We want a floor-standing radiant heater for Japanese homes, for one or two people at a desk or on a sofa who want to feel warm without heating the room or having air blown at them. It needs at least 1,000 W at full power and has to turn down to 300 W or less. It runs on 100 V, 50 or 60 Hz, from the earthed JIS C 8303 outlet (15 A, 125 V). It should sweep by itself when asked: 60 degrees or more in total, slowly, with one to-and-fro taking 15 to 35 seconds. People also aim it up by hand, from upright to at least 25 degrees back, with one hand and without tipping the heater. It must stay where they leave it, and it should take at least 10 N at the top edge to move, so a passing sleeve doesn't shift it.

It gets carried from room to room by one person, so 7 kg at most, no taller than 800 mm at any angle, and standing on a patch of floor no bigger than 340 mm square. It mustn't fall over on a 15 degree slope, whichever way it faces. A 12 mm test finger mustn't get through to anything glowing hot, and the place you carry it by has to be fine to touch while it's running. It must cut out if it falls over or someone hangs laundry on it, and switch itself off if it's left on all night.

We're planning 100,000 a year at a middle price: it should look and feel decent, but every part has to earn its place. We have what any appliance maker has: assembly lines, and suppliers for pressings, castings, mouldings, wire goods, extrusions, turned parts, electronics, finishing and catalogue components.

## Design

**What the numbers ask for**

The heater must send its power forward as radiation, so it needs hot rods, a mirror behind them and a guard in front. I take 1,100 W, which is 11 A at 100 V and leaves room on a 15 A outlet. The hard part is balance. A tall head that leans, sweeps and gets pushed by hand has to stand on a small base and stay under 7 kg.

I want no more than about 5 W/cm2 on a sheathed rod. A single 12 mm rod for 1,000 W would then be 530 mm long. The head needs about 210 mm beyond its rods for terminals, caps and knob, so it would be 740 mm tall, and over an 80 mm base that breaks the 800 mm limit. Two rods side by side solve this. Each is 550 W, 12 mm across and 350 mm long, which gives 550 W / 132 cm2 = 4.2 W/cm2. Quartz tubes would heat faster, but this product will be knocked over.

**The head as a chimney**

Each rod stands near the focus of its own trough in a 0.5 mm bright aluminium reflector, 9 mm clear of the metal. The trough's rims reach forward past the rod, so about two thirds of the radiation strikes the mirror.

From cold to about 600 C a steel sheath grows 350 x 17e-6 x 580 = 3.5 mm. The rod stands on its lower steatite bush and has 5 mm of free length in the upper one. The reflector has 1.6 mm of end play, which takes a rise of about 200 K. With half of that it would press on the thin end plates from about 100 K.

Cool air enters through the lower cap and low slots in the rear shell. It rises behind the reflector, past a flat baffle, and leaves through a slotted strip above the opening and through slots in the shell's slanted sides. Outlets in the back would blow on the hand that carries the heater. The grip is a hood moulded into the upper cap, with an apron hanging about 3 mm off the steel.

Shell and panels are 0.6 mm DC01, stamped and powder coated. End plates, trims and vent strip are bright 430 stainless. The caps are flame-retardant polycarbonate. Since the outlet has an earth, I earth all this metal. Panels, trims, vent strip and end plates are screwed to the shell through serrated washers that bite through the paint, and reflector and guard get their own leads.

The guard has 36 bowed 2 mm wires at 10 mm pitch, so the gaps are 8 mm. At each end three more wires step back towards the trim, where the widest gap is about 9 mm. All are resistance welded to three uprights and two side rods, then chromed. The rods' ends hook behind the front panels, so the guard comes off only when a panel is unscrewed.

**Tilting without toppling**

The head weighs 3.2 kg and its centre of mass lies 78 mm in front of the pivot: 3.2 x 9.81 x 0.078 = 2.45 N m. Leaning back, about 63 N of weight stand 0.16 m behind the edge of the front feet, and a push at the top has a lever of 0.73 m. So I estimate that 14 N there tips the heater.

Friction alone would have to hold 2.45 N m. Leaning the head back would then mean beating both weight and friction, 4.9 N m, or 19 N at the top edge 261 mm above the pivot. The heater would fall first.

So two tension springs balance most of that moment. Upright they pull 58 N each on a 22.6 mm lever, 2.6 N m together. Leaning back it is 48 N on 23.6 mm, 2.3 N m. Friction only has to hold the difference, 0.2 N m at most. Springs a tenth weaker would leave it 0.4 N m. Four disc springs press one cheek of the tilt bracket on a fibre washer with 660 N. At a mean radius of 8.4 mm and an effective coefficient of 0.4 that makes 2.2 N m. For now the shoulder screw's length sets the squeeze, so nobody adjusts it on the line. The other cheek floats, 0.5 mm clear of a 1.5 mm fibre spacer glued to the post. Without the spacer it would stand 2 mm clear, and only the first cheek would steady the head sideways. Stop screws in arc slots end the travel at upright and at 30 degrees.

**Sweeping from the base**

A reversing motor would need end switches and a control. A crank that turns all the way round needs neither, and it slows down by itself at each end. With 20 mm on the crank and 35 mm on the rocker, the column swings 2 x asin(20/35) = 70 degrees. I place the motor so that the swing is equal on both sides.

A stock 2.5 rpm synchronous gear motor gives 24 s per cycle. Even if the whole 65 N weight rubbed on the thrust washer at 53 mm radius with a coefficient of 0.15, that is 0.52 N m on the column, and about 0.30 N m at the crank in mid-stroke. The motor gives 0.7 N m.

Column and head turn on a glass-filled nylon turntable in a sleeve of the base cover, with 0.9 to 1.0 mm of play on the diameter. A steel retainer under the sleeve keeps the base on when the heater is lifted, and its lobe meets pegs at 36 degrees if someone forces the head round.

**Column, base and wiring**

The load runs through a 2 mm galvanised steel post, a channel open to the rear, and the two PC-ABS column shells only cover it. Structural plastic shells would creep under the springs' steady pull. The post also carries cord clamp, fused terminal block and tip-over switch, all reached by taking off the column's rear.

The base is an ABS cover, 334 x 336 mm, closed by a ribbed tray with six feet near its rim. A 170 x 160 x 4 mm steel plate low in it adds 0.85 kg, where it helps stability most. On a base of 302 x 284 mm with a 3 mm plate, 11.5 N at the top would tip the heater, too close to the push that aims it.

A triac switches whole mains cycles. At 11 A and roughly 1.1 V it sheds 12 W, so its finned heat sink stands over the inlet slots. A 110 C thermostat and a 150 C one-shot fuse stand in the same circuit.

**Making and assembling it**

At 100,000 a year dies and moulds pay for themselves. Most sheet parts come from progressive or compound dies, the reflector from a press tool, plastic parts from injection moulds, and guard wire from benders and a welding jig. Rods, bushes, motor, switches, cut-outs, cord and fasteners are bought.

Assembly starts with turntable, washer and retainer in the cover, then post, motor, crank and link, then the tray. The head is built separately: rails and bracket on the shell, the radiator unit, vent strip, trims, guard, panels, caps. The column front goes on the post, the head's bracket passes through it, and pivot screws and springs follow. Wiring is finished from behind before the column's rear closes it.

**Check against the brief**

- Power: met by calculation at 1,100 W. The controller's lowest setting is to be 250 W. Its circuit and software aren't in the model yet, only the bare boards, the triac with its heat sink and the dial, so this is to be confirmed with them.
- Outlet: met, 11 A on a 12 A cord with a JIS C 8303 earthed plug. It cannot be used properly at a two-hole socket.
- Sweep: met, 70 degrees. The cycle is 24 s at rated speed and 20 to 29 s across the two mains frequencies.
- Tilt range: met, 30 degrees.
- Staying put: met by calculation, 2.2 N m against 0.2 N m. The coefficient is to be tested.
- One-handed without tipping: to be tested, since up to about 9 N moves the head and about 14 N tips the heater.
- At least 10 N to move: missed. It takes 8 to 9 N. Stronger disc springs, adjusted on the line, must keep the friction between 10 N x 0.261 m + 0.2 N m = 2.8 N m and 3.2 N m. Up to 13 N then moves the head, too close to the 14 N that tip the heater. Still to be worked out are a pivot whose squeeze can be adjusted, how far heat and wear shift its friction, and how to gain more stability with the base almost at 340 mm and 0.4 kg left up to 7 kg. A push test must then show that the heater stands well over 13 N at the top.
- Height: met, about 715 mm at the worst angle.
- Floor patch: met, 334 x 336 mm.
- Mass: met, 6.3 kg plus cord and leads, about 6.6 kg.
- Slope: estimated at 24 degrees in the worst position, to be tested.
- Finger: met, 9 mm at the widest gap.
- Grip temperature: to be tested.
- Fall and cover cut-outs: fitted. The tip-over switch opens at 45 degrees. The laundry case is to be tested.
- Left on all night: not shown yet. The controller is to switch the heater off after 6 hours, but that timer has still to be designed, then tested.
- Price: not costed.

Other weak spots: earth resistance, electrical emissions and the temperatures of the boards and the reflector are still to be measured.

The model below still has the 2.2 N m joint.

design.py (build123d, millimetres) builds the pieces and their assembly, and ends with product, the parts list, where each made piece names the folder of its shop programs. Its other words: bodies: what moves as one, the first standing still; joins: how the copies of a body hold; joints: a tree, each at 0 in the pose drawn; holds_by: the pair that keeps a setting, or hand, or load; stops: copies that meet at the end of a range; loops: pins that close a linkage; springs: their two ends; cables: drawn only; order: each copy with the way it comes from, and how far; show: about six seconds of the product at work; yearly: how many are made in a year; spec: the ratings, loads, sizes and flows of such a product. Part 1 of 3:

FILE: design.py
"""Far-infrared pedestal heater, 100 V, 1100 W: a tilting head on a column that a motor sweeps to and fro."""

from functools import cache
from itertools import pairwise, product as grid
from math import acos, atan2, cos, degrees, radians, sin, tan

from build123d import *


SIDES = (-1, 1)
UP = (Align.CENTER, Align.CENTER, Align.MIN)
DOWN = (Align.CENTER, Align.CENTER, Align.MAX)
WALL, RIB, DRAFT = 2.5, 1.5, 1
PILOT = {2.9: 2.3, 3.5: 2.7, 4.2: 3.3}  # holes for tapping screws
CLEAR = {2.9: 3.2, 3: 3.4, 4: 4.5, 4.2: 4.5, 8: 8.2, 10: 10.2}
COLLAR_H, SHEET_PILOT = {0.5: 0.6, 0.6: 0.7, 2: 1.3}, 2.3  # drawn collars by the thickness of the sheet, and their bore for an ST2.9 screw
RIVET_HOLE, LUG_T, LUG_L, SERRATED_T, CONICAL_T = 3.5, 0.8, 12, 0.4, 0.6

# Base, in the product's frame
BASE_WALL, BASE_RIM, BASE_TOP, BASE_EDGE = 3, 4, 82, 10
BASE_FRONT, FRONT_BOW = 158, 600
BASE_SIDE, SIDE_BOW, SIDE_LEAN = 167, 750, 11
BASE_BACK, BACK_BOW = 178, 310
ARCH = [(0, BASE_RIM), (12, 72, 62), (83, BASE_TOP, 350), (FRONT_BOW, BASE_TOP)]  # back from the front edge, up
SHOULDER = [(0, BASE_RIM), (13, BASE_TOP, 18), (BACK_BOW, BASE_TOP)]  # forward from the back edge, up
AXIS_Y, SEAT_R, SEAT_Z = 52, 73, 80.5
SLEEVE_R, SLEEVE_Z = 48.3, 65
FOOT_H, TRAY_PLAY, TOWER_TOP = 5, 0.5, 64
FOOT_X, FOOT_YS, MIDDLE_FOOT_YS = 136, (-122, 122), (-142, 162)
FEET = [*grid((-FOOT_X, FOOT_X), FOOT_YS), *grid([0], MIDDLE_FOOT_YS)]
TRAY_RIB_H, TRAY_RIB_XS, TRAY_RIB_YS = 10, (-100, -50, 50, 100), (FOOT_YS[0], -45, 25, FOOT_YS[1])
TOWERS, BALLAST_SCREWS = list(grid(TRAY_RIB_XS[::3], TRAY_RIB_YS[1::2])), list(grid([0], TRAY_RIB_YS[1:3]))
BALLAST_W, BALLAST_D, BALLAST_T, BALLAST_Y = 170, 160, 4, 0
BALLAST_Z = FOOT_H + WALL + TRAY_RIB_H

# Sweep drive: a crank of 20 on a rocker of 35 gives 70 degrees
CRANK_R, ROCKER_R, LINK_L, LINK_T, LINK_Z, PIN_D = 20, 35, 85, 2, 32.5, 8
PIN_Z = LINK_Z - 0.3
MOTOR_AT = (LINK_L, AXIS_Y - (ROCKER_R**2 - CRANK_R**2) ** 0.5)
MOTOR_D, MOTOR_H, MOTOR_Z, MOTOR_EARS, MOTOR_OFFSET = 49, 20, 55, 28.5, 13
SHAFT_D, SHAFT_FLAT, SHAFT_Z, SOCKET_L = 7, 2.5, 40, 10
CLIP_REACH, CLIP_T, BUNDLE_D = 11, 1, 8
RIB_ANGLE, PEG_R, PEG_D, SWEEP_LIMIT = 10, 59, 8, 36  # two pegs stop a forced turn just beyond the sweep
THRUST_T, TABLE_R, TABLE_T, RETAINER_T, DUCT_D = 1.6, 57, 3, 2, 12
RING_R = SLEEVE_R - 0.5  # the play covers the scatter of both mouldings
TABLE_Z, RETAINER_Z = SEAT_Z + THRUST_T, SLEEVE_Z - 0.4 - RETAINER_T
POST_SCREW_X, RETAINER_SCREWS = 13, [(-30, -20), (30, -20)]
POST_SCREWS = list(grid((-POST_SCREW_X, POST_SCREW_X), (15, 35)))

# Column, about the sweep axis
SWEPT = -3
COLUMN_R, COLUMN_FACE = 56, -3
COLUMN = [(65, 82.5), (64.5, 89, 4), (COLUMN_R, 94, 8), (COLUMN_R, 434, 10), (0, 435.5)]  # radius, height
SCOOP = [(-90, 94.5), (COLUMN_FACE, 102, 52), (COLUMN_FACE, 460)]  # y, height
COLUMN_SCREWS, WELL_Y, WELL_D, LEADS_Z, GROMMET_D = (190, 414), 12, 13, 388, 14
CORD_D, CORD_Y, CORD_Z, CORD_HOLE, CORD_WALL, CORD_BEND = 7.8, 49, 120, 14, 2, 35
POST_T, POST_X, POST_FRONT, POST_BACK, POST_WAIST, POST_FOOT, WEB_Z = 2, 25, 3, 44, 30, 19, 102
SADDLE_Z, SADDLE_EARS, BLOCK_Z, EARTH_Z, TIP_Z, TIP_EARS, SLEEVE_CLIP_Z = 160, 11, 228, 263, 305, 20, 345
POST_Z, WEB_Y = TABLE_Z + TABLE_T, POST_FRONT + POST_T

# Tilt joint: two springs carry the head's 2.4 N m, and 2.2 N m of friction holds the angle
TILT, TILT_MAX = 29, 30
PIVOT_Y, PIVOT_Z, HEAD_PIVOT_Y, HEAD_PIVOT_Z = 15, 416, 115, 280
EYE_R, FRICTION_D, FRICTION_T, SPACER_T, BRACKET_T, BRACKET_L = 12, 22, 2, 1.5, 2, 125
SHOULDER_D, SHOULDER_L, PIVOT_WASHER_T, DISC_H = 10, 10, 2, 1
CHEEK_X = POST_X + FRICTION_T + BRACKET_T
STOP_R, STOP_D, STOP_ANGLE = 20, 7, 5
STOP_Y, STOP_Z = PIVOT_Y - STOP_R * sin(radians(STOP_ANGLE)), PIVOT_Z - STOP_R * cos(radians(STOP_ANGLE))
TAIL_R, TAIL_ANGLE, ANCHOR_Y, ANCHOR_Z, HOOK_HOLE, HOOK_EDGE = 24, 20, 39, 268, 2.5, 4.5
TAIL = (TAIL_R * cos(radians(TAIL_ANGLE)), TAIL_R * sin(radians(TAIL_ANGLE)))
SPRING_D, SPRING_WIRE, SPRING_COILS, SPRING_FREE = 9, 1.2, 53, 86
RAIL_L, RAIL_W, RAIL_H, RAIL_T, RAIL_SCREW_X, RAIL_RIVET_X = 150, 18, 8, 1.5, 15, 68
RAIL_ZS = (HEAD_PIVOT_Z - 10, HEAD_PIVOT_Z - 112)
BRACKET_SCREWS = list(grid((-RAIL_SCREW_X, RAIL_SCREW_X), RAIL_ZS))
HEAD_LEADS_Z, HEAD_EARTH, BUNDLE_X = 250, (45, 210), -36
HEAD_CLIPS = [(0, 222), (BUNDLE_X, 112), (BUNDLE_X, 412)]  # for the sleeve, and for the leads at each end plate

# Head: y runs back from its front corners, z up from its underside
HALF, BOW_R, BOW_ANGLE, SEAM_Y, KNEE_Y = 134, 375, 19.5, 12, 28
DEPTH, LEG, LEG_SCREW = 84, 28, 20
SHEET, BRIGHT = 0.6, 0.5
LOWER_SEAM, UPPER_SEAM, GUARD_LOW, GUARD_HIGH, TRIM_H = 19, 522, 78, 478, 16
FLOOR_Z, ROOF_Z = GUARD_LOW + TRIM_H + BRIGHT, 431.5
VENT_Z = ROOF_Z + BRIGHT
VENT_H = GUARD_HIGH - TRIM_H - VENT_Z
TRIM_BACK, VENT_BACK, VENT_PITCH, VENT_COUNT = 1.5, 5, 5.5, 43
PANEL_CORNER, TRIM_CORNER = 4, 10
PANEL_SCREW, OUTLETS, OUTLET_Z = 22, range(36, 69, 8), 472
ELEMENT_X, ELEMENT_Y, ELEMENT_D, ELEMENT_L, ELEMENT_PIN, FOCUS = 65, 45, 12, 350, 18, 16
BUSH_D, BUSH_FLANGE, BUSH_L = 16, 3, 11
RIDGE_Y, TAB_W, TAB_L, END_PLAY = 8, 8, 4, 0.8
BOND_TAB_L, BOND_TAB_HOLE = 16, 11
BAFFLE_Y, BAFFLE_W, BAFFLE_TAB_X = 68, 160, 35
PLATE_BACK, FLAP_X, FLAP_SCREW = 73, 60, 10
CUTOUT_YS, CUTOUT_EARS = (34, 56), 12

# Power board, in the inlet air of the lower cap
POWER_XS, POWER_YS, POWER_Z = (-80, 60), (-10, 54), 12
POWER_SCREWS = list(grid((-75, -35, 55), (-5, 49)))
POWER_TABS = {"LIVE": (-30, 24), "NEUTRAL": (-10, 40), "HEAT": (0, 24), "LOAD": (15, 24), "SWEEP": (0, 14)}
POWER_PLUG = (17, -4.5)
SINK_X, SINK_Y, SINK_L, SINK_BED, SINK_D, FIN_T, FIN_PITCH, FINS = 15, 46, 48, 6, 33, 2, 12, 6
SINK_SCREWS = [(side * 1.5 * FIN_PITCH, SINK_BED / 2) for side in SIDES]
TRIAC_Z, TRIAC_PITCH, TRIAC_LEGS = 28, 5.47, 6

# Caps: z runs out from the seam
CAP_H, LIP_H, LIP_IN, EAR_Y, EAR_Z, CAP_SCREW_X, CAP_SCREW_Z = 19, 10, 0.8, 19, 6, 62, -5.5
TONGUE_W, TONGUE_DROP, TONGUE_PROUD, TONGUE_R = 88, 9, 1, 11
WINDOW_W, WINDOW_H, WINDOW_T, WINDOW_Z = 84, 21, 1.5, 3.5
WINDOW_PLAY, GATE_L, GATE_W, GATE_ROOM = 0.15, 2, 3, 0.9  # the window is gated on its back, over a pocket in its seat
LAMP_XS, LAMP_Z = (-26, -13, 0, 13, 26), 5
KNOB_Y, KNOB_D, KNOB_H = 4, 26, 12
ROCKER_X, ROCKER_Y, GRIP_W, GRIP_D, APRON_GAP, APRON_DROP = 72, 38, 100, 32, 3.5, 30
BOARD_W, BOARD_FRONT, BOARD_BACK, BOARD_T, BOARD_Z = 96, -16, 33, 1.6, 1.4
BOARD_SCREWS, BOARD_PLUG = list(grid((-42, 42), (-8, 27))), (-25.5, 24)
POT_H, POT_BUSH, POT_PINS, POT_SHAFT, POT_FLAT = 8, 9, 10.5, 25, 1.5
HUB_D, RING_Z, ROCKER_THROW = 9.5, 4, 20

# Guard
WIRE_D, WIRE_PITCH, WIRE_COUNT, WIRE_Z, WIRE_BOW, WIRE_APEX, WIRE_LEAN = 2, 10, 36, 103, 360, -73, 20
WIRE_TOP = WIRE_Z + (WIRE_COUNT - 1) * WIRE_PITCH
WIRE_STEP, STEP_RISE, KNEE_OUT = 6, 6, 3  # three more wires at each end step back to the trim, so that no gap is over 9
UPRIGHT_D, UPRIGHT_XS, SET_DOWN = 2.5, (-118, 0, 118), 0.28  # crossing wires sink into each other as they are welded
ROD_D, ROD_X, ROD_Y, ROD_BEND, HOOK_OUT, HOOK_L = 3, 136.5, 7, 4.5, 2.5, 11
TOE_L, FLAT_L, FLAT_HOLE = 19, 9, 4.5
FLAT_T, FLAT_W, TOE_Z = 0.4 * ROD_D, 1.96 * ROD_D, GUARD_LOW - HOOK_OUT - TOE_L


# Lines are lists of (x, y) or (x, y, corner radius).

def line_of(points, close=False):
    radii = [p[2] if len(p) > 2 else 0 for p in points]
    with BuildLine() as line:
        FilletPolyline(*[p[:2] for p in points], radius=radii if close else radii[1:-1], close=close)
    return line.wire()


def outline(points):
    area = sum(a[0] * b[1] - b[0] * a[1] for a, b in pairwise([*points, points[0]]))
    return Face(line_of(points if area > 0 else points[::-1], close=True))


def inset(points, depth):
    """The same line, moved to its left; radii stay concentric."""
    ways = [(Vector(b[:2]) - Vector(a[:2])).normalized() for a, b in pairwise(points)]
    moved = []
    for point, before, after in zip(points, ways[:1] + ways, ways + ways[-1:]):
        shift = Vector(0, 0, 1).cross(before + after) * depth / (1 + before.dot(after))
        turn = 1 if before.cross(after).Z > 0 else -1
        moved.append((point[0] + shift.X, point[1] + shift.Y, *(max(r - turn * depth, 0.5) for r in point[2:])))
    return moved


def strip(points, thickness):
    """The section of a sheet that lies to the left of a line."""
    return outline(points + inset(points, thickness)[::-1])


def mirrored(points):
    return [(-p[0], *p[1:]) for p in points[::-1]]


def facing(origin, normal):
    return Plane(origin, z_dir=normal).location


def cone(diameter, height, draft=0.5, hanging=False):
    """A drafted boss or core pin; the diameter holds at z = 0."""
    far = diameter / 2 + height * tan(radians(draft))
    with BuildPart() as pin:
        Cone(far, diameter / 2, height, align=DOWN) if hanging else Cone(diameter / 2, far, height, align=UP)
    return pin.part


def pilot(screw, depth):
    """The cored hole for a tapping screw, going up from z = 0."""
    return cone(PILOT[screw] + 0.1, depth, -0.5)


def collared(part, places, size, thickness):
    """Sheet with drawn collars. The places lie on the face where the screws go in."""
    with BuildPart() as sheet:
        add(part)
        with Locations(*places):
            with Locations((0, 0, -thickness / 2)):
                Cylinder((size + thickness) / 2, thickness / 2 + COLLAR_H[thickness], align=DOWN)
            Cylinder(size / 2, 2 * (thickness + COLLAR_H[thickness]), mode=Mode.SUBTRACT)
    return sheet.part


def hanging_rib(start, length, foot, thickness):
    """Along x, from its foot up to the underside of the turntable."""
    with BuildPart() as rib:
        with BuildSketch(Plane.XY.offset(foot)):
            with Locations((start, 0)):
                Rectangle(length, thickness, align=(Align.MIN, Align.CENTER))
        extrude(amount=TABLE_Z - foot, taper=-0.55)
    return rib.part


# Base

def bowed_end(profile, reach, bow, depth):
    """The half of the base at -y: a side view, swung about an upright axis."""
    line = inset([(bow - back, *rest) for back, *rest in profile], depth)
    foot = line[0][0] + (line[0][0] - line[1][0]) * (line[0][1] - BASE_RIM) / (line[1][1] - line[0][1])
    with BuildPart() as end:
        with BuildSketch(Plane.YZ):
            add(outline([(foot, BASE_RIM), *line[1:], (0, BASE_RIM)]))
        revolve(axis=Axis.Z)
    return Pos(0, bow - reach) * end.part


@cache
def base_body(depth=0):
    """Bowed on all four sides, arched at the front."""
    radius, height = SIDE_BOW - depth / cos(radians(SIDE_LEAN)), 2 * BASE_TOP
    with BuildPart() as base:
        add(bowed_end(ARCH, BASE_FRONT, FRONT_BOW, depth))
        add(Rot(0, 0, 180) * bowed_end(SHOULDER, BASE_BACK, BACK_BOW, depth), mode=Mode.INTERSECT)
        for turn in (0, 180):
            with Locations(Rot(0, 0, turn) * Pos(SIDE_BOW - BASE_SIDE, 0, BASE_RIM)):
                Cone(radius, radius - height * tan(radians(SIDE_LEAN)), height, align=UP, mode=Mode.INTERSECT)
        fillet([e for e in base.edges() if e.center().Z > BASE_RIM + 1 and abs(e.center().X) > 100], BASE_EDGE - depth)
    return base.part


def make_base_cover():
    under, motor, ears_z = SEAT_Z - BASE_WALL, Vector(MOTOR_AT) + (MOTOR_OFFSET, 0), MOTOR_Z + 1
    ledges = [Pos(0, y) * Rot(0, 0, turn) * Pos(FOOT_X + 11, 0) for y in FOOT_YS for turn in (0, 180)]
    ledges += [Pos(0, y) * Rot(0, 0, turn) * Pos(5, 0) for y, turn in zip(MIDDLE_FOOT_YS, (-90, 90))]
    with BuildPart() as inside:
        with Locations((0, AXIS_Y, under)):
            add(cone(2 * SEAT_R + 4, 3, 20))
        with Locations((0, AXIS_Y, SLEEVE_Z)):
            add(cone(2 * (SLEEVE_R + BASE_WALL), under - SLEEVE_Z + 1, DRAFT))
        with Locations(*[Pos(0, AXIS_Y) * Rot(0, 0, RIB_ANGLE + 60 * n) for n in range(6)]):
            add(hanging_rib(SLEEVE_R + 2, 180, SLEEVE_Z + 1, RIB))
        with Locations(*[Pos(0, AXIS_Y) * Rot(0, 0, RIB_ANGLE + turn) * Pos(PEG_R, 0, RETAINER_Z - 1) for turn in (0, 120)]):
            add(cone(PEG_D, under - RETAINER_Z + 2))
            add(cone(PEG_D - 4, under - RETAINER_Z + 1, -0.5), mode=Mode.SUBTRACT)
        with Locations(*ledges):  # the wall stands on the tray at each foot
            add(hanging_rib(0, 16, FOOT_H + WALL, 1.2))
        with Locations(*[(x, y, TOWER_TOP) for x, y in TOWERS]):
            add(cone(8.4, BASE_TOP - TOWER_TOP))
            add(pilot(4.2, 14), mode=Mode.SUBTRACT)
        with Locations((0, motor.Y)):  # a cradle round the motor takes the link's push, tied to sleeve and wall
            add(hanging_rib(SLEEVE_R - 7, 130, SLEEVE_Z + 1, RIB))
        with Locations(motor + (0, 0, ears_z)):
            add(cone(MOTOR_D + 0.8 + 2 * RIB, BASE_TOP - ears_z))
            with Locations((0, -MOTOR_EARS), (0, MOTOR_EARS)):
                add(cone(7, BASE_TOP - ears_z))
                add(pilot(3.5, 23), mode=Mode.SUBTRACT)
            add(cone(MOTOR_D + 0.8, BASE_TOP - ears_z, -0.5), mode=Mode.SUBTRACT)
    with BuildPart() as room:
        add(base_body(BASE_WALL))
        add(inside.part, mode=Mode.SUBTRACT)
    with BuildPart() as cover:
        add(base_body())
        add(room.part, mode=Mode.SUBTRACT)
        with Locations((0, AXIS_Y, SEAT_Z)):
            add(cone(2 * SEAT_R - 1, 3, 20), mode=Mode.SUBTRACT)
        with Locations((0, AXIS_Y, SLEEVE_Z)):
            add(cone(2 * SLEEVE_R, BASE_TOP - SLEEVE_Z), mode=Mode.SUBTRACT)
    return cover.part


def make_base_tray():
    with BuildPart() as tray:
        add(base_body(BASE_WALL + TRAY_PLAY))
        with Locations((0, 0, FOOT_H)):
            Box(400, 400, WALL, align=UP, mode=Mode.INTERSECT)
        with BuildSketch(Plane.XY.offset(FOOT_H + WALL)):  # ribs from foot to foot
            with Locations(*grid([0], TRAY_RIB_YS)):
                Rectangle(2 * FOOT_X + 12, RIB + 0.3)
        extrude(amount=TRAY_RIB_H, taper=DRAFT)
        for xs, (front, back) in ((TRAY_RIB_XS, FOOT_YS), ([0], MIDDLE_FOOT_YS)):
            with BuildSketch(Plane.XY.offset(FOOT_H + WALL)):
                with Locations(*grid(xs, [(front + back) / 2])):
                    Rectangle(RIB + 0.3, back - front)
            extrude(amount=TRAY_RIB_H, taper=DRAFT)
        with Locations(*[(x, y, TOWER_TOP) for x, y in TOWERS]):
            add(cone(14, TOWER_TOP - FOOT_H - 1, DRAFT, hanging=True))
            Cylinder(CLEAR[4.2] / 2, WALL, align=DOWN, mode=Mode.SUBTRACT)
            with Locations((0, 0, -WALL)):
                add(cone(10, TOWER_TOP, DRAFT, hanging=True), mode=Mode.SUBTRACT)
        with Locations(*[Pos(x, y, BALLAST_Z) * Rot(180, 0, 0) for x, y in BALLAST_SCREWS]):
            add(cone(8.4, TRAY_RIB_H + 1))
            add(pilot(4.2, TRAY_RIB_H + 0.7), mode=Mode.SUBTRACT)
    return tray.part


def make_ballast():
    with BuildPart() as ballast:
        with BuildSketch():
            with Locations((0, BALLAST_Y)):
                RectangleRounded(BALLAST_W, BALLAST_D, 8)
            with Locations(*BALLAST_SCREWS):
                Circle(CLEAR[4] / 2, mode=Mode.SUBTRACT)
        extrude(amount=BALLAST_T)
    return ballast.part


# Sweep drive

def make_thrust_washer():  # greased
    with BuildPart() as washer:
        Cylinder(TABLE_R, THRUST_T, align=UP)
        Hole(RING_R + 0.6)
    return washer.part


def make_turntable():
    foot, top = RETAINER_Z + RETAINER_T, TABLE_Z + TABLE_T
    with BuildPart() as table:
        with Locations((0, 0, foot)):
            add(cone(2 * RING_R, TABLE_Z - foot, 0.7))
            add(cone(2 * (RING_R - WALL), TABLE_Z - foot, -0.7), mode=Mode.SUBTRACT)
            with Locations(*POST_SCREWS, *RETAINER_SCREWS):
                add(cone(9, TABLE_Z - foot))
            with Locations(*RETAINER_SCREWS):
                add(pilot(4.2, TABLE_Z - foot), mode=Mode.SUBTRACT)
        with Locations(*[Pos(side * POST_SCREW_X, 0) * Rot(0, 0, 90) for side in SIDES]):
            add(hanging_rib(3 - RING_R, 2 * RING_R - 6, foot, RIB))
        with Locations((0, 0, TABLE_Z)):
            Cylinder(TABLE_R, TABLE_T, align=UP)
        with Locations(*[(x, y, top) for x, y in POST_SCREWS]):
            add(cone(CLEAR[4] - 0.1, top - foot, hanging=True), mode=Mode.SUBTRACT)
        with Locations((0, 0, RETAINER_Z - 2)):  # duct for the motor's leads
            add(cone(DUCT_D + 4, top - RETAINER_Z + 1))
            add(cone(DUCT_D, top), mode=Mode.SUBTRACT)
        with Locations((0, -ROCKER_R, PIN_Z)):  # rocker pin
            Cylinder(PIN_D / 2, 3, align=UP)
            with Locations((0, 0, LINK_T + 0.6)):
                add(cone(12, TABLE_Z - LINK_Z - LINK_T))
            add(pilot(3.5, 10), mode=Mode.SUBTRACT)
            with Locations((0, 0, 9.5)):
                add(cone(6.5, top), mode=Mode.SUBTRACT)
    return table.part


def make_retainer():
    with BuildPart() as retainer:
        with BuildSketch():
            Circle(SLEEVE_R + 5)
            with Locations(Rot(0, 0, RIB_ANGLE + 60)):  # this lobe swings between the pegs
                RectangleRounded(PEG_R + 1, 2 * PEG_R * sin(radians(60 - SWEEP_LIMIT)) - PEG_D, 3, align=(Align.MIN, Align.CENTER))
            Circle(DUCT_D / 2 + 2.5, mode=Mode.SUBTRACT)
            with Locations((0, -ROCKER_R)):
                Circle(6.5, mode=Mode.SUBTRACT)
            with Locations(*POST_SCREWS, *RETAINER_SCREWS):
                Circle(CLEAR[4] / 2, mode=Mode.SUBTRACT)
        extrude(amount=RETAINER_T)
    return retainer.part


def d_section(diameter, flat):
    with BuildSketch() as d:
        Circle(diameter / 2)
        split(bisect_by=Plane.YZ.offset(flat), keep=Keep.BOTTOM)
    return d.sketch

def make_crank():
    arm_z = SHAFT_Z - 2
    with BuildPart() as crank:
        with BuildSketch(Plane.XY.offset(arm_z)):
            SlotCenterPoint((CRANK_R / 2, 0), (0, 0), 18)
        extrude(amount=4)
        with Locations((0, 0, SHAFT_Z + SOCKET_L)):
            add(cone(12, SOCKET_L, DRAFT, hanging=True))
        with Locations((CRANK_R, 0, PIN_Z)):
            Cylinder(PIN_D / 2, 3, align=UP)
            with Locations((0, 0, LINK_T + 0.6)):
                add(cone(10, 4, DRAFT))
            add(pilot(3.5, 12), mode=Mode.SUBTRACT)
        with BuildSketch(Plane.XY.offset(SHAFT_Z)):
            add(d_section(SHAFT_D + 0.1, SHAFT_FLAT + 0.05))
        extrude(amount=SOCKET_L, taper=-0.5, mode=Mode.SUBTRACT)
        with Locations((0, 0, SHAFT_Z)):
            Hole(CLEAR[3] / 2)
    return crank.part


def make_link():
    with BuildPart() as link:
        with BuildSketch():
            SlotCenterPoint((LINK_L / 2, 0), (0, 0), 17)
            with Locations((0, 0), (LINK_L, 0)):
                Circle(PIN_D / 2 + 0.15, mode=Mode.SUBTRACT)
        extrude(amount=LINK_T)
    return link.part


# Column

def on_web(x, z):
    """On the inner face of the post; x points up."""
    return Plane((x, WEB_Y, z), x_dir=(0, 0, 1), z_dir=(0, 1, 0)).location

def make_post():
    """A channel that is open to the rear, so that all its wiring is reached with the column's rear off."""
    t, top, heel, ledge = POST_T, PIVOT_Z + EYE_R, POST_FRONT + 3 * POST_T, ANCHOR_Z + HOOK_EDGE
    half = [(POST_X, POST_FRONT, 2 * t), (POST_X, POST_BACK)]
    with BuildPart() as post:
        with BuildSketch(Plane.XY.offset(POST_Z + 2 * t)):
            add(strip(mirrored(half) + half, t))
        extrude(amount=top)
        with BuildSketch(Plane.YZ):
            add(outline([(heel, POST_Z), (heel, WEB_Z, 1.5), (POST_FRONT, WEB_Z), (POST_FRONT, top), (POST_WAIST, top, EYE_R),
                         (POST_WAIST, ledge, 2), (POST_BACK, ledge, 3), (POST_BACK, POST_Z)]))
            for y, z, hole in ((PIVOT_Y, PIVOT_Z, CLEAR[8]), (STOP_Y, STOP_Z, CLEAR[4]), (ANCHOR_Y, ANCHOR_Z, HOOK_HOLE)):
                with Locations((y, z)):
                    Circle(hole / 2, mode=Mode.SUBTRACT)
        extrude(amount=POST_X, both=True, mode=Mode.INTERSECT)
        with BuildSketch(Plane.XZ.offset(-heel)):  # feet
            add(strip([(POST_X - POST_FOOT, POST_Z), (POST_X, POST_Z, 2 * t), (POST_X, POST_Z + 2 * t + 1)], t))
            mirror(about=Plane.YZ)
        extrude(amount=heel - POST_BACK)
        fillet(post.edges().filter_by(Axis.Z).filter_by(lambda e: abs(e.center().X) < POST_SCREW_X), 2)
        with BuildSketch(Plane.XZ.offset(-WEB_Y)):
            for z, hole in (*grid(COLUMN_SCREWS, [9.4]), (EARTH_Z, CLEAR[4]), (LEADS_Z, GROMMET_D)):
                with Locations((0, z)):
                    Circle(hole / 2)
        extrude(amount=t, mode=Mode.SUBTRACT)
    screws = [(-SADDLE_EARS, SADDLE_Z), (SADDLE_EARS, SADDLE_Z), (0, BLOCK_Z), (0, TIP_Z - TIP_EARS), (0, TIP_Z + TIP_EARS), (CLIP_REACH, SLEEVE_CLIP_Z)]
    return collared(collared(post.part, [on_web(*screw) for screw in screws], 3, t), [facing((x, y, POST_Z), (0, 0, -1)) for x, y in POST_SCREWS], 4, t)


@cache
def column_body(depth=0):
    """A round column on a flared foot, scooped away in front."""
    profile, scoop = inset(COLUMN, depth), inset(SCOOP, -depth)
    with BuildPart() as body:
        with BuildSketch(Plane.XZ):
            add(outline([*profile[:-1], (0, profile[-1][1]), (0, profile[0][1])]))
        revolve(axis=Axis.Z)
        with BuildSketch(Plane.YZ):
            add(outline([*scoop, (scoop[0][0], scoop[-1][1])]))
        extrude(amount=2 * COLUMN_R, both=True, mode=Mode.SUBTRACT)
    return body.part


@cache
def column_shell():
    with BuildPart() as shell:
        add(column_body())
        add(column_body(WALL), mode=Mode.SUBTRACT)
        with Locations((0, 0, COLUMN[0][1])):  # open foot, with a drafted rim
            Cone(COLUMN[0][0] + 1, 0, 5, align=UP, mode=Mode.SUBTRACT)
    return shell.part


def make_column_front():
    with BuildPart() as front:
        add(column_shell())
        split(bisect_by=Plane.XZ)
        with BuildSketch(Plane.XZ.offset(1)):  # ribs that bear on the post
            with Locations(*[(0, z) for z in COLUMN_SCREWS]):
                Rectangle(2 * POST_X - 10, RIB)
        extrude(amount=-POST_FRONT - 1, taper=DRAFT)
        with Locations(*[facing((0, WELL_Y, z), (0, -1, 0)) for z in COLUMN_SCREWS]):
            add(cone(8.4, WELL_Y + 1))
            add(pilot(4.2, WELL_Y + 0.5), mode=Mode.SUBTRACT)
        with BuildSketch(Plane.XZ.offset(1)):  # ribs that locate the rear half
            with Locations(*[(side * (COLUMN_R - WALL - 1.1), 285) for side in SIDES]):
                Rectangle(RIB, 260)
        extrude(amount=-3.5)
        with BuildSketch(Plane.XZ):
            with Locations(*[(side * (CHEEK_X - BRACKET_T / 2), PIVOT_Z - 17) for side in SIDES]):
                SlotOverall(66, 4, rotation=90)
            with Locations((0, LEADS_Z + 1)):
                Circle(BUNDLE_D / 2 + 1.5)
        extrude(amount=5, mode=Mode.SUBTRACT)
    return front.part


def make_column_rear():
    with BuildPart() as rear:
        add(column_shell())
        split(bisect_by=Plane.XZ, keep=Keep.BOTTOM)
        with Locations(*[facing((0, WEB_Y, z), (0, 1, 0)) for z in COLUMN_SCREWS]):  # screw wells that bear on the post
            add(cone(WELL_D, COLUMN_R - WEB_Y - 1, DRAFT))
            with Locations((0, 0, WELL_Y - WEB_Y)):
                add(cone(9, WELL_Y, DRAFT, hanging=True), mode=Mode.SUBTRACT)
                Cylinder(CLEAR[4.2] / 2, WALL, align=UP, mode=Mode.SUBTRACT)
                with Locations((0, 0, WALL)):
                    add(cone(9, COLUMN_R, DRAFT), mode=Mode.SUBTRACT)
        with Locations(facing((0, CORD_Y, CORD_Z), (0, 1, 0))):  # a flat seat for the cord's guard
            add(cone(CORD_HOLE + 10, COLUMN_R - CORD_Y - 1.8, DRAFT))
            Cylinder(CORD_HOLE / 2, CORD_WALL, align=UP, mode=Mode.SUBTRACT)
            with Locations((0, 0, CORD_WALL)):
                add(cone(CORD_HOLE + 6, COLUMN_R, DRAFT), mode=Mode.SUBTRACT)
    return rear.part


def make_tilt_bracket():
    """About the pivot. The stop screws run in its arc slots, and the balance springs pull its tails down."""
    back, t, slope = DEPTH + SHEET - HEAD_PIVOT_Y, BRACKET_T, tan(radians(TILT_MAX))
    shoulder, rear, top, tip = back + 3 * t, POST_WAIST - PIVOT_Y, TAIL[1] + HOOK_EDGE, TAIL[0] + HOOK_EDGE
    eye, channel = EYE_R / cos(radians(TILT_MAX)), [(-CHEEK_X, tip), (-CHEEK_X, back, 2 * t)]
    with BuildPart() as bracket:
        with BuildSketch():
            add(strip(channel + mirrored(channel), t))
        extrude(amount=BRACKET_L, both=True)
        with BuildSketch(Plane.YZ):
            add(outline([(back, eye + shoulder * slope), (shoulder, eye + shoulder * slope, 2), ((top - eye) / slope, top, 10), (tip, top, 4), (tip, TAIL[1] - HOOK_EDGE, 4),
                         (rear, TAIL[1] - HOOK_EDGE, 2), (rear, -29, 8), (-14, -29, 6), (back + 10, -50, 10), (back + 10, -BRACKET_L, 3), (back, -BRACKET_L)]))
            Circle(CLEAR[SHOULDER_D] / 2, mode=Mode.SUBTRACT)
            with Locations(TAIL):
                Circle(HOOK_HOLE / 2, mode=Mode.SUBTRACT)
            SlotArc(Edge.make_circle(STOP_R, start_angle=270.4 - STOP_ANGLE, end_angle=269.6 - STOP_ANGLE + TILT_MAX), STOP_D + 0.3, mode=Mode.SUBTRACT)
        extrude(amount=CHEEK_X, both=True, mode=Mode.INTERSECT)
        with BuildSketch(Plane.XZ.offset(-back)):
            with Locations(*[(x, z - HEAD_PIVOT_Z) for x, z in BRACKET_SCREWS]):
                Circle(CLEAR[4] / 2)
            with Locations((0, HEAD_LEADS_Z - HEAD_PIVOT_Z)):
                Circle(GROMMET_D / 2 + 3)
            with Locations((CLIP_REACH, HEAD_CLIPS[0][1] - HEAD_PIVOT_Z)):  # clears the rivet of the sleeve's clip
                Circle(4.5)
        extrude(amount=-t, mode=Mode.SUBTRACT)
    return bracket.part


def spring_ends(side):
    """Where its hooks lie, in the holes of the post and of the bracket's tail."""
    tail = (Pos(0, PIVOT_Y, PIVOT_Z) * Rot(-TILT, 0, 0) * Pos(side * (CHEEK_X - BRACKET_T / 2), *TAIL)).position
    anchor = Vector(side * (POST_X - POST_T / 2), ANCHOR_Y, ANCHOR_Z)
    slack = (tail - anchor).normalized() * (HOOK_HOLE - SPRING_WIRE - 0.4) / 2
    return anchor + slack, tail - slack


SPRING_L = (spring_ends(1)[1] - spring_ends(1)[0]).length


def make_balance_spring():
    with BuildPart() as spring:
        Cylinder(SPRING_D / 2, SPRING_L, align=UP)
        Hole(SPRING_D / 2 - SPRING_WIRE)
        with Locations((0, 0, 0), (0, 0, SPRING_L)):  # the hooks straddle the steel
            Box(POST_T + 1, SPRING_D + 1, 3 * HOOK_EDGE, mode=Mode.SUBTRACT)
    return spring.part


def make_rail():
    """A channel inside the shell, which carries the bracket's load out to the shell's corners."""
    half = [(RAIL_W / 2, RAIL_H), (RAIL_W / 2, 0, 2 * RAIL_T)]
    with BuildPart() as rail:
        with BuildSketch(Plane.YZ):
            add(strip(half + mirrored(half), -RAIL_T))
        extrude(amount=RAIL_L / 2, both=True)
        for x, hole in ((RAIL_SCREW_X, CLEAR[4]), (RAIL_RIVET_X, RIVET_HOLE)):
            with Locations((-x, 0), (x, 0)):
                Hole(hole / 2)
    return rail.part


# Head: sheet metal

APEX_Y = -HALF * tan(radians(BOW_ANGLE))
BOW_Y = APEX_Y + BOW_R / cos(radians(BOW_ANGLE))  # centre of the bowed front
KNEE, BACK = (HALF, KNEE_Y, 3), (HALF + KNEE_Y - DEPTH, DEPTH, 4)


def on_slant(distance):
    return HALF - distance * cos(radians(45)), KNEE_Y + distance * sin(radians(45))


def front_line(corner, setback=0):
    half = [(HALF, setback, corner), KNEE]
    return [*mirrored(half), (0, APEX_Y + setback, BOW_R), *half]


def head_plan(depth):
    return outline(inset([(0, DEPTH), *mirrored([BACK]), *front_line(PANEL_CORNER), BACK, (0, DEPTH)], depth)[1:-1])


def on_legs(*heights, along=LEG_SCREW, out=SHEET):
    """On the outside of the shell's slanted walls; x points up."""
    x, y = on_slant(along)
    return [Plane((side * x, y, z), x_dir=(0, 0, 1), z_dir=(side, 1, 0)).offset(out).location for z in heights for side in SIDES]


def on_back(x, *heights, out=SHEET):
    return [facing((side * x, DEPTH + out, z), (0, 1, 0)) for z in heights for side in SIDES]


def on_ears(*heights):
    return [facing((side * (HALF + SHEET), EAR_Y, z), (side, 0, 0)) for z in heights for side in SIDES]


# Plates, trims, vent strip and panels are screwed to the earthed shell, each by two screws that cut their own thread and whose serrated washers bite through the paint
SHELL_SCREWS = [*on_back(FLAP_X, FLOOR_Z - FLAP_SCREW, ROOF_Z + FLAP_SCREW),
                *on_legs(GUARD_LOW + TRIM_H / 2, VENT_Z + VENT_H / 2, GUARD_HIGH - TRIM_H / 2, GUARD_LOW - PANEL_SCREW, GUARD_HIGH + PANEL_SCREW)]
RAIL_RIVETS, CLIP_RIVETS = on_back(RAIL_RIVET_X, *RAIL_ZS), [facing((x + CLIP_REACH, DEPTH + SHEET, z), (0, 1, 0)) for x, z in HEAD_CLIPS]
CAP_SCREWS = {seam: on_ears(seam + out * EAR_Z) + on_back(CAP_SCREW_X, seam + out * CAP_SCREW_Z) for seam, out in ((LOWER_SEAM, -1), (UPPER_SEAM, 1))}


def make_rear_shell():
    half, middle, height = [(HALF, SEAM_Y), KNEE, BACK], (LOWER_SEAM + UPPER_SEAM) / 2, UPPER_SEAM - LOWER_SEAM
    with BuildPart() as shell:
        with BuildSketch(Plane.XY.offset(LOWER_SEAM)):
            add(strip(half + mirrored(half), -SHEET))
        extrude(amount=height)
        with BuildSketch(Plane.YZ.offset(HALF), Plane.YZ.offset(-HALF - SHEET)):  # ears lie on the caps, not in them
            with Locations((EAR_Y, middle)):
                SlotCenterToCenter(height + 2 * EAR_Z, 10, rotation=90)
        extrude(amount=SHEET)
        with BuildSketch(*[place for along in OUTLETS for place in on_legs(OUTLET_Z, along=along)]):  # warm air leaves at the sides, away from the grip
            SlotOverall(64, 4)
        extrude(amount=-SHEET, mode=Mode.SUBTRACT)
        with BuildSketch(Plane.XZ.offset(-DEPTH)):  # air inlets
            with Locations((-56, 52), (56, 52)):
                with GridLocations(8, 0, 4, 1):
                    SlotOverall(40, 4, rotation=90)
            with Locations(*BRACKET_SCREWS, HEAD_EARTH):
                Circle(CLEAR[4] / 2)
            with Locations((0, HEAD_LEADS_Z)):
                Circle(GROMMET_D / 2)
        extrude(amount=-SHEET, mode=Mode.SUBTRACT)
        with Locations(*RAIL_RIVETS, *CLIP_RIVETS):
            Cylinder(RIVET_HOLE / 2, 4, mode=Mode.SUBTRACT)
        with Locations(*SHELL_SCREWS):  # wide, for the paint and the scatter of the bent legs
            Cylinder(CLEAR[3] / 2 + 0.2, 4, mode=Mode.SUBTRACT)
        with Locations(*CAP_SCREWS[LOWER_SEAM], *CAP_SCREWS[UPPER_SEAM]):
            Cylinder(CLEAR[2.9] / 2, 4, mode=Mode.SUBTRACT)
    return shell.part


def band(height, thickness, corner, setback, screw):
    """A bowed front. Its legs are screwed inside the shell"""
    end = [on_slant(LEG)]
    with BuildPart() as front:
        with BuildSketch():
            add(strip(mirrored(end) + front_line(corner, setback) + end, thickness))
        extrude(amount=height)
    return collared(front.part, on_legs(screw, out=0), SHEET_PILOT, thickness)


def make_panel(height):
    with BuildPart() as panel:
        add(band(height, SHEET, PANEL_CORNER, 0, PANEL_SCREW))
        with BuildSketch(Plane.YZ):  # notches that hold the guard's hooks
            with Locations((ROD_Y, 0)):
                SlotCenterToCenter(2 * HOOK_OUT, ROD_D + 0.6, rotation=90)
        extrude(amount=HALF, both=True, mode=Mode.SUBTRACT)
    return panel.part


def make_lower_panel():
    return make_panel(GUARD_LOW - LOWER_SEAM)


def make_upper_panel():
    with BuildPart() as panel:
        add(make_panel(UPPER_SEAM - GUARD_HIGH))
        with BuildSketch(Plane.XZ):
            with Locations((0, UPPER_SEAM - GUARD_HIGH - TONGUE_DROP - 0.5)):
                RectangleRounded(TONGUE_W + 1, 30, TONGUE_R + 0.5, align=(Align.CENTER, Align.MIN))
        extrude(amount=40, mode=Mode.SUBTRACT)
    return panel.part


def make_trim():
    return band(TRIM_H, BRIGHT, TRIM_CORNER, TRIM_BACK, TRIM_H / 2)


def make_vent_strip():
    turns = [degrees(VENT_PITCH / BOW_R) * (n - VENT_COUNT // 2) for n in range(VENT_COUNT)]
    with BuildPart() as vent:
        add(band(VENT_H, BRIGHT, PANEL_CORNER, VENT_BACK, VENT_H / 2))
        with BuildSketch(*[Pos(0, BOW_Y + VENT_BACK) * Rot(0, 0, a) * Plane.XZ.offset(BOW_R).location for a in turns]):
            with Locations((0, 16)):
                SlotOverall(10, 3, rotation=90)
            with Locations((0, 25)):
                Circle(1.25)
        extrude(amount=2, both=True, mode=Mode.SUBTRACT)
    return vent.part


def reflector_line():
    """Two parabolic troughs with the elements at their foci, each drawn as three arcs on four tangents."""
    near, far, floor = 22, 60, ELEMENT_Y + FOCUS
    shoulder, shoulder_y = (near + far) / 2, floor - near * far / (4 * FOCUS)
    reach = lambda y: shoulder + (shoulder_y - y) * 2 * FOCUS / far
    half = [(ELEMENT_X - reach(RIDGE_Y), RIDGE_Y, 3), (ELEMENT_X - shoulder, shoulder_y, 90), (ELEMENT_X, floor + near**2 / (4 * FOCUS), 38),
            (ELEMENT_X + shoulder, shoulder_y, 90), (ELEMENT_X + reach(TRIM_BACK), TRIM_BACK, 3), (HALF, TRIM_BACK, 3), (HALF, KNEE_Y - 3)]
    return mirrored(half) + half


def make_reflector():
    height = ROOF_Z - FLOOR_Z
    with BuildPart() as reflector:
        with BuildSketch(Plane.XY.offset(-BOND_TAB_L)):
            add(strip(reflector_line(), BRIGHT))
        extrude(amount=BOND_TAB_L + height + TAB_L)
        with BuildSketch(Plane.XZ):  # tabs for the end plates
            with Locations((0, height / 2)):
                Rectangle(3 * HALF, height - 2 * END_PLAY)
                with Locations((-ELEMENT_X, 0), (ELEMENT_X, 0)):
                    RectangleRounded(TAB_W, height + 2 * TAB_L, 2)
                RectangleRounded(TAB_W, height + 2 * TAB_L, 2)
            RectangleRounded(TAB_W, 2 * BOND_TAB_L, 2)  # this one takes the earth lead
            with Locations((0, -BOND_TAB_HOLE)):
                Circle(CLEAR[3] / 2, mode=Mode.SUBTRACT)
        extrude(amount=-DEPTH, mode=Mode.INTERSECT)
    return reflector.part


def make_baffle():
    height = ROOF_Z - FLOOR_Z
    with BuildPart() as baffle:
        with BuildSketch():
            RectangleRounded(BAFFLE_W, height - 2 * END_PLAY, 3)
            with Locations((-BAFFLE_TAB_X, 0), (BAFFLE_TAB_X, 0)):
                RectangleRounded(TAB_W, height + 2 * TAB_L, 2)
        extrude(amount=BRIGHT)
    return baffle.part


def end_plate(corner, setback):
    """z = 0 faces the elements. Air rises through the gap behind it."""
    rear, trough = [(HALF + KNEE_Y - PLATE_BACK, PLATE_BACK, 3)], line_of(reflector_line()).bounding_box().max.Y - 0.05
    with BuildPart() as plate:
        with BuildSketch():
            add(outline(inset([(0, PLATE_BACK), *mirrored(rear), *front_line(corner, setback), *rear, (0, PLATE_BACK)], 0.2)[1:-1]))
            with Locations((-ELEMENT_X, ELEMENT_Y), (ELEMENT_X, ELEMENT_Y)):
                Circle(BUSH_D / 2 + 0.1, mode=Mode.SUBTRACT)
            with Locations(*[(side * x, y + BRIGHT / 2) for x, y in ((ELEMENT_X, trough), (BAFFLE_TAB_X, BAFFLE_Y)) for side in SIDES], (0, RIDGE_Y + BRIGHT / 2)):
                RectangleRounded(TAB_W + 0.6, BRIGHT + 0.3, 0.3, mode=Mode.SUBTRACT)
            with Locations((-28, 56), (28, 56)):  # air holes behind the ridge
                Circle(5, mode=Mode.SUBTRACT)
        extrude(amount=BRIGHT)
        with BuildSketch(*[Plane.YZ.offset(side * FLAP_X) for side in SIDES]):  # flaps
            add(strip([(PLATE_BACK - 1, 0), (DEPTH, 0, 3 * BRIGHT), (DEPTH, FLAP_SCREW + 7)], BRIGHT))
        extrude(amount=9, both=True)
        fillet(plate.edges().filter_by(Axis.Y).group_by(Axis.Z)[-1], 3)
    return collared(plate.part, on_back(FLAP_X, FLAP_SCREW, out=0), SHEET_PILOT, BRIGHT)


def make_lower_plate():
    """Its front edge rests on the trim, and overhangs it."""
    return end_plate(TRIM_CORNER, TRIM_BACK - 0.7)


def make_upper_plate():
    """The cut-outs are screwed to it from above"""
    return collared(end_plate(PANEL_CORNER, VENT_BACK), list(grid((-CUTOUT_EARS, CUTOUT_EARS), CUTOUT_YS, [BRIGHT])), SHEET_PILOT, BRIGHT)


def sink_section():
    """A bed for the triac, and fins that stand over the air inlet."""
    xs = [(n - (FINS - 1) / 2) * FIN_PITCH for n in range(FINS)]
    fins = [(x + side * FIN_T / 2, y) for x in xs for side, y in ((-1, SINK_BED), (-1, SINK_D), (1, SINK_D), (1, SINK_BED))]
    return [(fins[0][0], 0), *fins[1:-1], (fins[-1][0], 0)]


def make_heat_sink():
    with BuildPart() as sink:
        with BuildSketch():
            add(outline(sink_section()))
        extrude(amount=SINK_L)
        with Locations(facing((0, 0, TRIAC_Z), (0, 1, 0))):
            Cylinder(1.5, SINK_BED, align=UP, mode=Mode.SUBTRACT)
        with Locations(*SINK_SCREWS):
            Cylinder(1.5, 8, align=UP, mode=Mode.SUBTRACT)
            Cylinder(1.25, 10, align=UP, mode=Mode.SUBTRACT)
    return sink.part


# Head: mouldings

def taper(z0, depth0, z1, depth1):
    """The head's plan, lofted between two heights and two depths."""
    with BuildPart() as body:
        for z, depth in ((z0, depth0), (z1, depth1)):
            with BuildSketch(Plane.XY.offset(z)):
                add(head_plan(depth))
        loft(ruled=True)
    return body.part


def bowed_layer(sketch, outer, inner):
    """A front view, cut from the bow between two depths."""
    with BuildPart() as layer:
        with BuildSketch(Plane.XZ):
            add(sketch)
        extrude(amount=40)
        with Locations((0, BOW_Y)):
            Cylinder(BOW_R - outer, 100, mode=Mode.INTERSECT)
            Cylinder(BOW_R - inner, 100, mode=Mode.SUBTRACT)
    return layer.part


def cap_holes():
    return on_ears(EAR_Z) + on_back(CAP_SCREW_X, CAP_SCREW_Z)

@cache
def cap():
    """A lid with a lip that goes into the sheet metal, and four screw pads."""
    slope, roof = tan(radians(DRAFT)), CAP_H - WALL
    with BuildPart() as lid:
        add(taper(0, 0, CAP_H, CAP_H * slope))
        fillet(lid.edges().group_by(Axis.Z)[-1], 2.5)
        add(taper(-LIP_H, LIP_IN + LIP_H * slope, 0, LIP_IN))
        add(taper(-LIP_H, WALL, roof, WALL + (roof + LIP_H) * slope), mode=Mode.SUBTRACT)
        with BuildSketch(Plane.XY.offset(roof + 0.5)):
            with Locations(*[(side * (HALF - 5.5), EAR_Y) for side in SIDES]):
                Rectangle(8, 5.8)
        extrude(amount=-roof + 1, taper=0.5)
        with BuildSketch(Plane.XY.offset(roof + 0.5)):
            with Locations(*[(side * CAP_SCREW_X, DEPTH - 5.5) for side in SIDES]):
                Rectangle(6, 8)
        extrude(amount=-roof - LIP_H, taper=0.5)
        with BuildSketch():  # seats for the shell
            with Locations(*[(side * CAP_SCREW_X, DEPTH - 1) for side in SIDES]):
                Rectangle(9, 2)
        extrude(amount=-LIP_H + 0.5, taper=0.5)
        with Locations(*cap_holes()):
            Cylinder(PILOT[2.9] / 2, 11, align=DOWN, mode=Mode.SUBTRACT)
    return lid.part


def make_lower_cap():
    with BuildPart() as lid:
        add(cap())
        with BuildSketch(Plane.XY.offset(CAP_H)):  # feet
            with Locations(*[(side * (HALF - 5), 16) for side in SIDES]):
                RectangleRounded(3, 16, 1.2)
        extrude(amount=5, taper=3)
        with BuildSketch(Plane.XY.offset(CAP_H)):  # air inlet
            for x, y, count in ((0, 67, 14), (-76, 6, 3)):  # under the heat sink, and beside the room sensor
                with Locations((x, y)):
                    with GridLocations(8, 0, count, 1):
                        SlotOverall(22, 4, rotation=90)
        extrude(amount=-WALL, mode=Mode.SUBTRACT)
        with Locations(*[(-x, y, LOWER_SEAM - POWER_Z) for x, y in POWER_SCREWS]):
            add(cone(6, POWER_Z - 1))
            add(pilot(2.9, POWER_Z - WALL), mode=Mode.SUBTRACT)
    return lid.part

def window_view(play=0):
    with BuildSketch() as view:
        with Locations((0, WINDOW_Z)):
            Rectangle(WINDOW_W + 2 * play, WINDOW_H + 2 * play)
        fillet(view.vertices().group_by(Axis.Y)[0], TONGUE_R - 2 + play)
        fillet(view.vertices().group_by(Axis.Y)[-1], 4 + play)
    return view.sketch


def lamps(diameter):
    with BuildSketch() as row:
        with Locations(*[(x, LAMP_Z) for x in LAMP_XS]):
            Circle(diameter / 2)
    return row.sketch


def grip_body(depth):
    with BuildPart() as grip:
        with BuildSketch():
            with Locations((0, DEPTH + GRIP_D / 2 - 6)):
                RectangleRounded(GRIP_W - 2 * depth, GRIP_D + 12 - 2 * depth, 6 - depth)
        extrude(amount=CAP_H - depth, taper=DRAFT)
    return grip.part


def make_upper_cap():
    with BuildPart() as grip:  # a hood to lift the heater by
        add(grip_body(0))
        fillet(grip.edges().group_by(Axis.Z)[-1], 2)
        add(grip_body(WALL), mode=Mode.SUBTRACT)
        split(bisect_by=Plane.XZ.offset(2 - DEPTH), keep=Keep.BOTTOM)
        with BuildSketch(Plane.XY.offset(CAP_H - 2)):  # an apron keeps the fingers off the steel, with air behind it
            with Locations((0, DEPTH + APRON_GAP)):
                Rectangle(GRIP_W - 3, WALL, align=(Align.CENTER, Align.MIN))
        extrude(amount=2 - CAP_H - APRON_DROP, taper=0.55)
    tongue = outline([(-TONGUE_W / 2, -TONGUE_DROP, TONGUE_R), (TONGUE_W / 2, -TONGUE_DROP, TONGUE_R), (TONGUE_W / 2, CAP_H - 0.5, 1), (-TONGUE_W / 2, CAP_H - 0.5, 1)])
    with BuildSketch() as gate_pocket:
        with Locations((WINDOW_W / 2 + WINDOW_PLAY, LAMP_Z)):
            Rectangle(GATE_L + 2, GATE_W + 2, align=(Align.MAX, Align.CENTER))
    with BuildPart() as lid:
        add(cap())
        add(grip.part)
        add(bowed_layer(tongue, -TONGUE_PROUD, 2))
        add(bowed_layer(window_view(WINDOW_PLAY), -2, WINDOW_T - TONGUE_PROUD), mode=Mode.SUBTRACT)
        add(bowed_layer(gate_pocket.sketch, -2, WINDOW_T - TONGUE_PROUD + GATE_ROOM), mode=Mode.SUBTRACT)
        add(bowed_layer(lamps(3.2), -2, 5), mode=Mode.SUBTRACT)
        with Locations(*[(x, y, BOARD_Z + BOARD_T) for x, y in BOARD_SCREWS]):
            add(cone(6, CAP_H - BOARD_Z - BOARD_T - 1))
            add(pilot(2.9, 12), mode=Mode.SUBTRACT)
        with BuildSketch(Plane.XY.offset(CAP_H)):
            with Locations((0, KNOB_Y)):
                Circle(5.25)
            with Locations((-ROCKER_X, ROCKER_Y), (ROCKER_X, ROCKER_Y)):
                Rectangle(19.8, 12.9)
        extrude(amount=-WALL, mode=Mode.SUBTRACT)
    return lid.part


def make_window():
    with BuildSketch() as fields:  # the lamps glow through these thin fields
        for x in LAMP_XS:
            with Locations((x, LAMP_Z)):
                SlotOverall(7 if x else 13, 3.5)
    with BuildPart() as window:
        add(bowed_layer(window_view(), -TONGUE_PROUD, WINDOW_T - TONGUE_PROUD))
        add(bowed_layer(fields.sketch, -2, 0.4 - TONGUE_PROUD), mode=Mode.SUBTRACT)
        with Locations((WINDOW_W / 2, window.part.bounding_box().max.Y, LAMP_Z)):  # a flat land for the gate
            Box(GATE_L, WINDOW_T / 2, GATE_W, align=(Align.MAX, Align.MAX, Align.CENTER))
    return window.part


def make_knob():
    """z = 0 is the top of the cap."""
    socket = BOARD_Z + BOARD_T + POT_SHAFT - CAP_H
    with BuildPart() as knob:
        with Locations((0, 0, KNOB_H)):
            add(cone(KNOB_D, KNOB_H - 0.6, 3, hanging=True))
        fillet(knob.edges().sort_by(Axis.Z)[-1], 2.5)
        with Locations((0, 0, KNOB_H - 2)):
            add(cone(KNOB_D - 4, KNOB_H, 3, hanging=True), mode=Mode.SUBTRACT)
        with Locations((0, 0, 2)):
            add(cone(HUB_D, KNOB_H - 3))
        with BuildSketch(Plane.XY.offset(2)):  # a spring ring squeezes the slit hub
            Rectangle(1.2, HUB_D + 2)
        extrude(amount=socket - 2, taper=DRAFT, mode=Mode.SUBTRACT)
        with BuildSketch(Plane.XY.offset(socket)):  # for a 6 mm D-shaft
            add(d_section(5.95, POT_FLAT - 0.02))
        extrude(amount=-5, mode=Mode.SUBTRACT)
        with Locations((0, 0, socket - 5)):
            add(cone(6.2, KNOB_H, DRAFT, hanging=True), mode=Mode.SUBTRACT)
        with Locations((0, -KNOB_D / 4, KNOB_H)):  # pointer
            Box(1.2, 6, 0.8, mode=Mode.SUBTRACT)
    return knob.part


def make_board():
    with BuildPart() as board:
        with BuildSketch():
            with Locations((0, (BOARD_FRONT + BOARD_BACK) / 2)):
                Rectangle(BOARD_W, BOARD_BACK - BOARD_FRONT)
            with Locations(*BOARD_SCREWS):
                Circle(CLEAR[2.9] / 2, mode=Mode.SUBTRACT)
        extrude(amount=BOARD_T)
    return board.part


def make_power_board():
    with BuildPart() as board:
        with BuildSketch():
            with Locations((sum(POWER_XS) / 2, sum(POWER_YS) / 2)):
                Rectangle(POWER_XS[1] - POWER_XS[0], POWER_YS[1] - POWER_YS[0])
            with Locations(*POWER_SCREWS, *[(SINK_X + x, SINK_Y + y) for x, y in SINK_SCREWS]):
                Circle(CLEAR[2.9] / 2, mode=Mode.SUBTRACT)
            with Locations(*[(SINK_X + n * TRIAC_PITCH, SINK_Y - TRIAC_LEGS) for n in (-1, 0, 1)]):
                Circle(0.75, mode=Mode.SUBTRACT)
        extrude(amount=BOARD_T)
    return board.part


# Guard

def wire(points, diameter, plane=Plane.XY):
    path = plane * line_of(points)
    with BuildPart() as rod:
        with BuildSketch(Plane(path @ 0, z_dir=path % 0)):
            Circle(diameter / 2)
        sweep(path=path)
    return rod.part


def guard_wire_line(step):
    """The legs lie on the side rods."""
    lean, bow, gap = radians(WIRE_LEAN), radians(BOW_ANGLE), (ROD_D + WIRE_D) / 2 - SET_DOWN
    x, y, apex = ROD_X + gap * cos(lean), ROD_Y - gap * sin(lean), WIRE_APEX + step * WIRE_STEP
    corner_y = (apex + (x - y * tan(lean)) * tan(bow)) / (1 - tan(lean) * tan(bow))
    half = [(x + (corner_y - y) * tan(lean), corner_y, 6), (x + 3 * sin(lean), y + 3 * cos(lean))]
    return [*mirrored(half), (0, apex, WIRE_BOW), *half]


def upright_line():
    gap, lean = (WIRE_D + UPRIGHT_D) / 2 - SET_DOWN, atan2(WIRE_STEP, STEP_RISE)
    low, high = WIRE_Z - KNEE_OUT + gap * tan(lean / 2), WIRE_TOP + KNEE_OUT - gap * tan(lean / 2)
    back, rise = 3.3 * WIRE_STEP, 3.3 * STEP_RISE
    return [(back, low - rise), (0, low, 3), (0, high, 3), (back, high + rise)]


def upright_y(x):
    return WIRE_APEX + WIRE_BOW / cos(radians(BOW_ANGLE)) - ((WIRE_BOW - (WIRE_D + UPRIGHT_D) / 2 + SET_DOWN) ** 2 - x**2) ** 0.5


def side_rod_line():
    """Each end goes through a notch and turns behind the panel, which shuts it in"""
    low, high = GUARD_LOW - HOOK_OUT, GUARD_HIGH + HOOK_OUT
    return [(-HOOK_L, TOE_Z), (-HOOK_L, low, ROD_BEND), (0, low, ROD_BEND), (0, high, ROD_BEND), (-HOOK_L, high, ROD_BEND), (-HOOK_L, high + TOE_L)]


def make_guard_wire(step=0):
    return wire(guard_wire_line(step), WIRE_D)


def make_upright():
    return wire(upright_line(), UPRIGHT_D, Plane.YZ)


def make_side_rod():
    """Its lower end is flattened and pierced for the earth lead"""
    round_z = TOE_Z + FLAT_L + 1.2 * ROD_D
    with BuildPart() as rod:
        add(wire([(-HOOK_L, round_z), *side_rod_line()[1:]], ROD_D, Plane.XZ))
        with BuildSketch(Pos(-HOOK_L, 0, TOE_Z + FLAT_L)) as flat:
            SlotOverall(FLAT_W, FLAT_T, rotation=90)
        with BuildSketch(Pos(-HOOK_L, 0, round_z)):
            Circle(ROD_D / 2)
        loft()
        extrude(flat.sketch, amount=-FLAT_L)
        with Locations(facing((-HOOK_L, 0, TOE_Z + FLAT_HOLE), (1, 0, 0))):
            Cylinder(1.6, ROD_D, mode=Mode.SUBTRACT)
    return rod.part



def turned(*profile):
    with BuildPart() as part:
        with BuildSketch(Plane.XZ):
            add(outline(list(profile)))
        revolve(axis=Axis.Z)
    return part.part


def make_washer(bore, outside, thickness):
    return turned((bore / 2, 0), (outside / 2, 0), (outside / 2, thickness), (bore / 2, thickness))
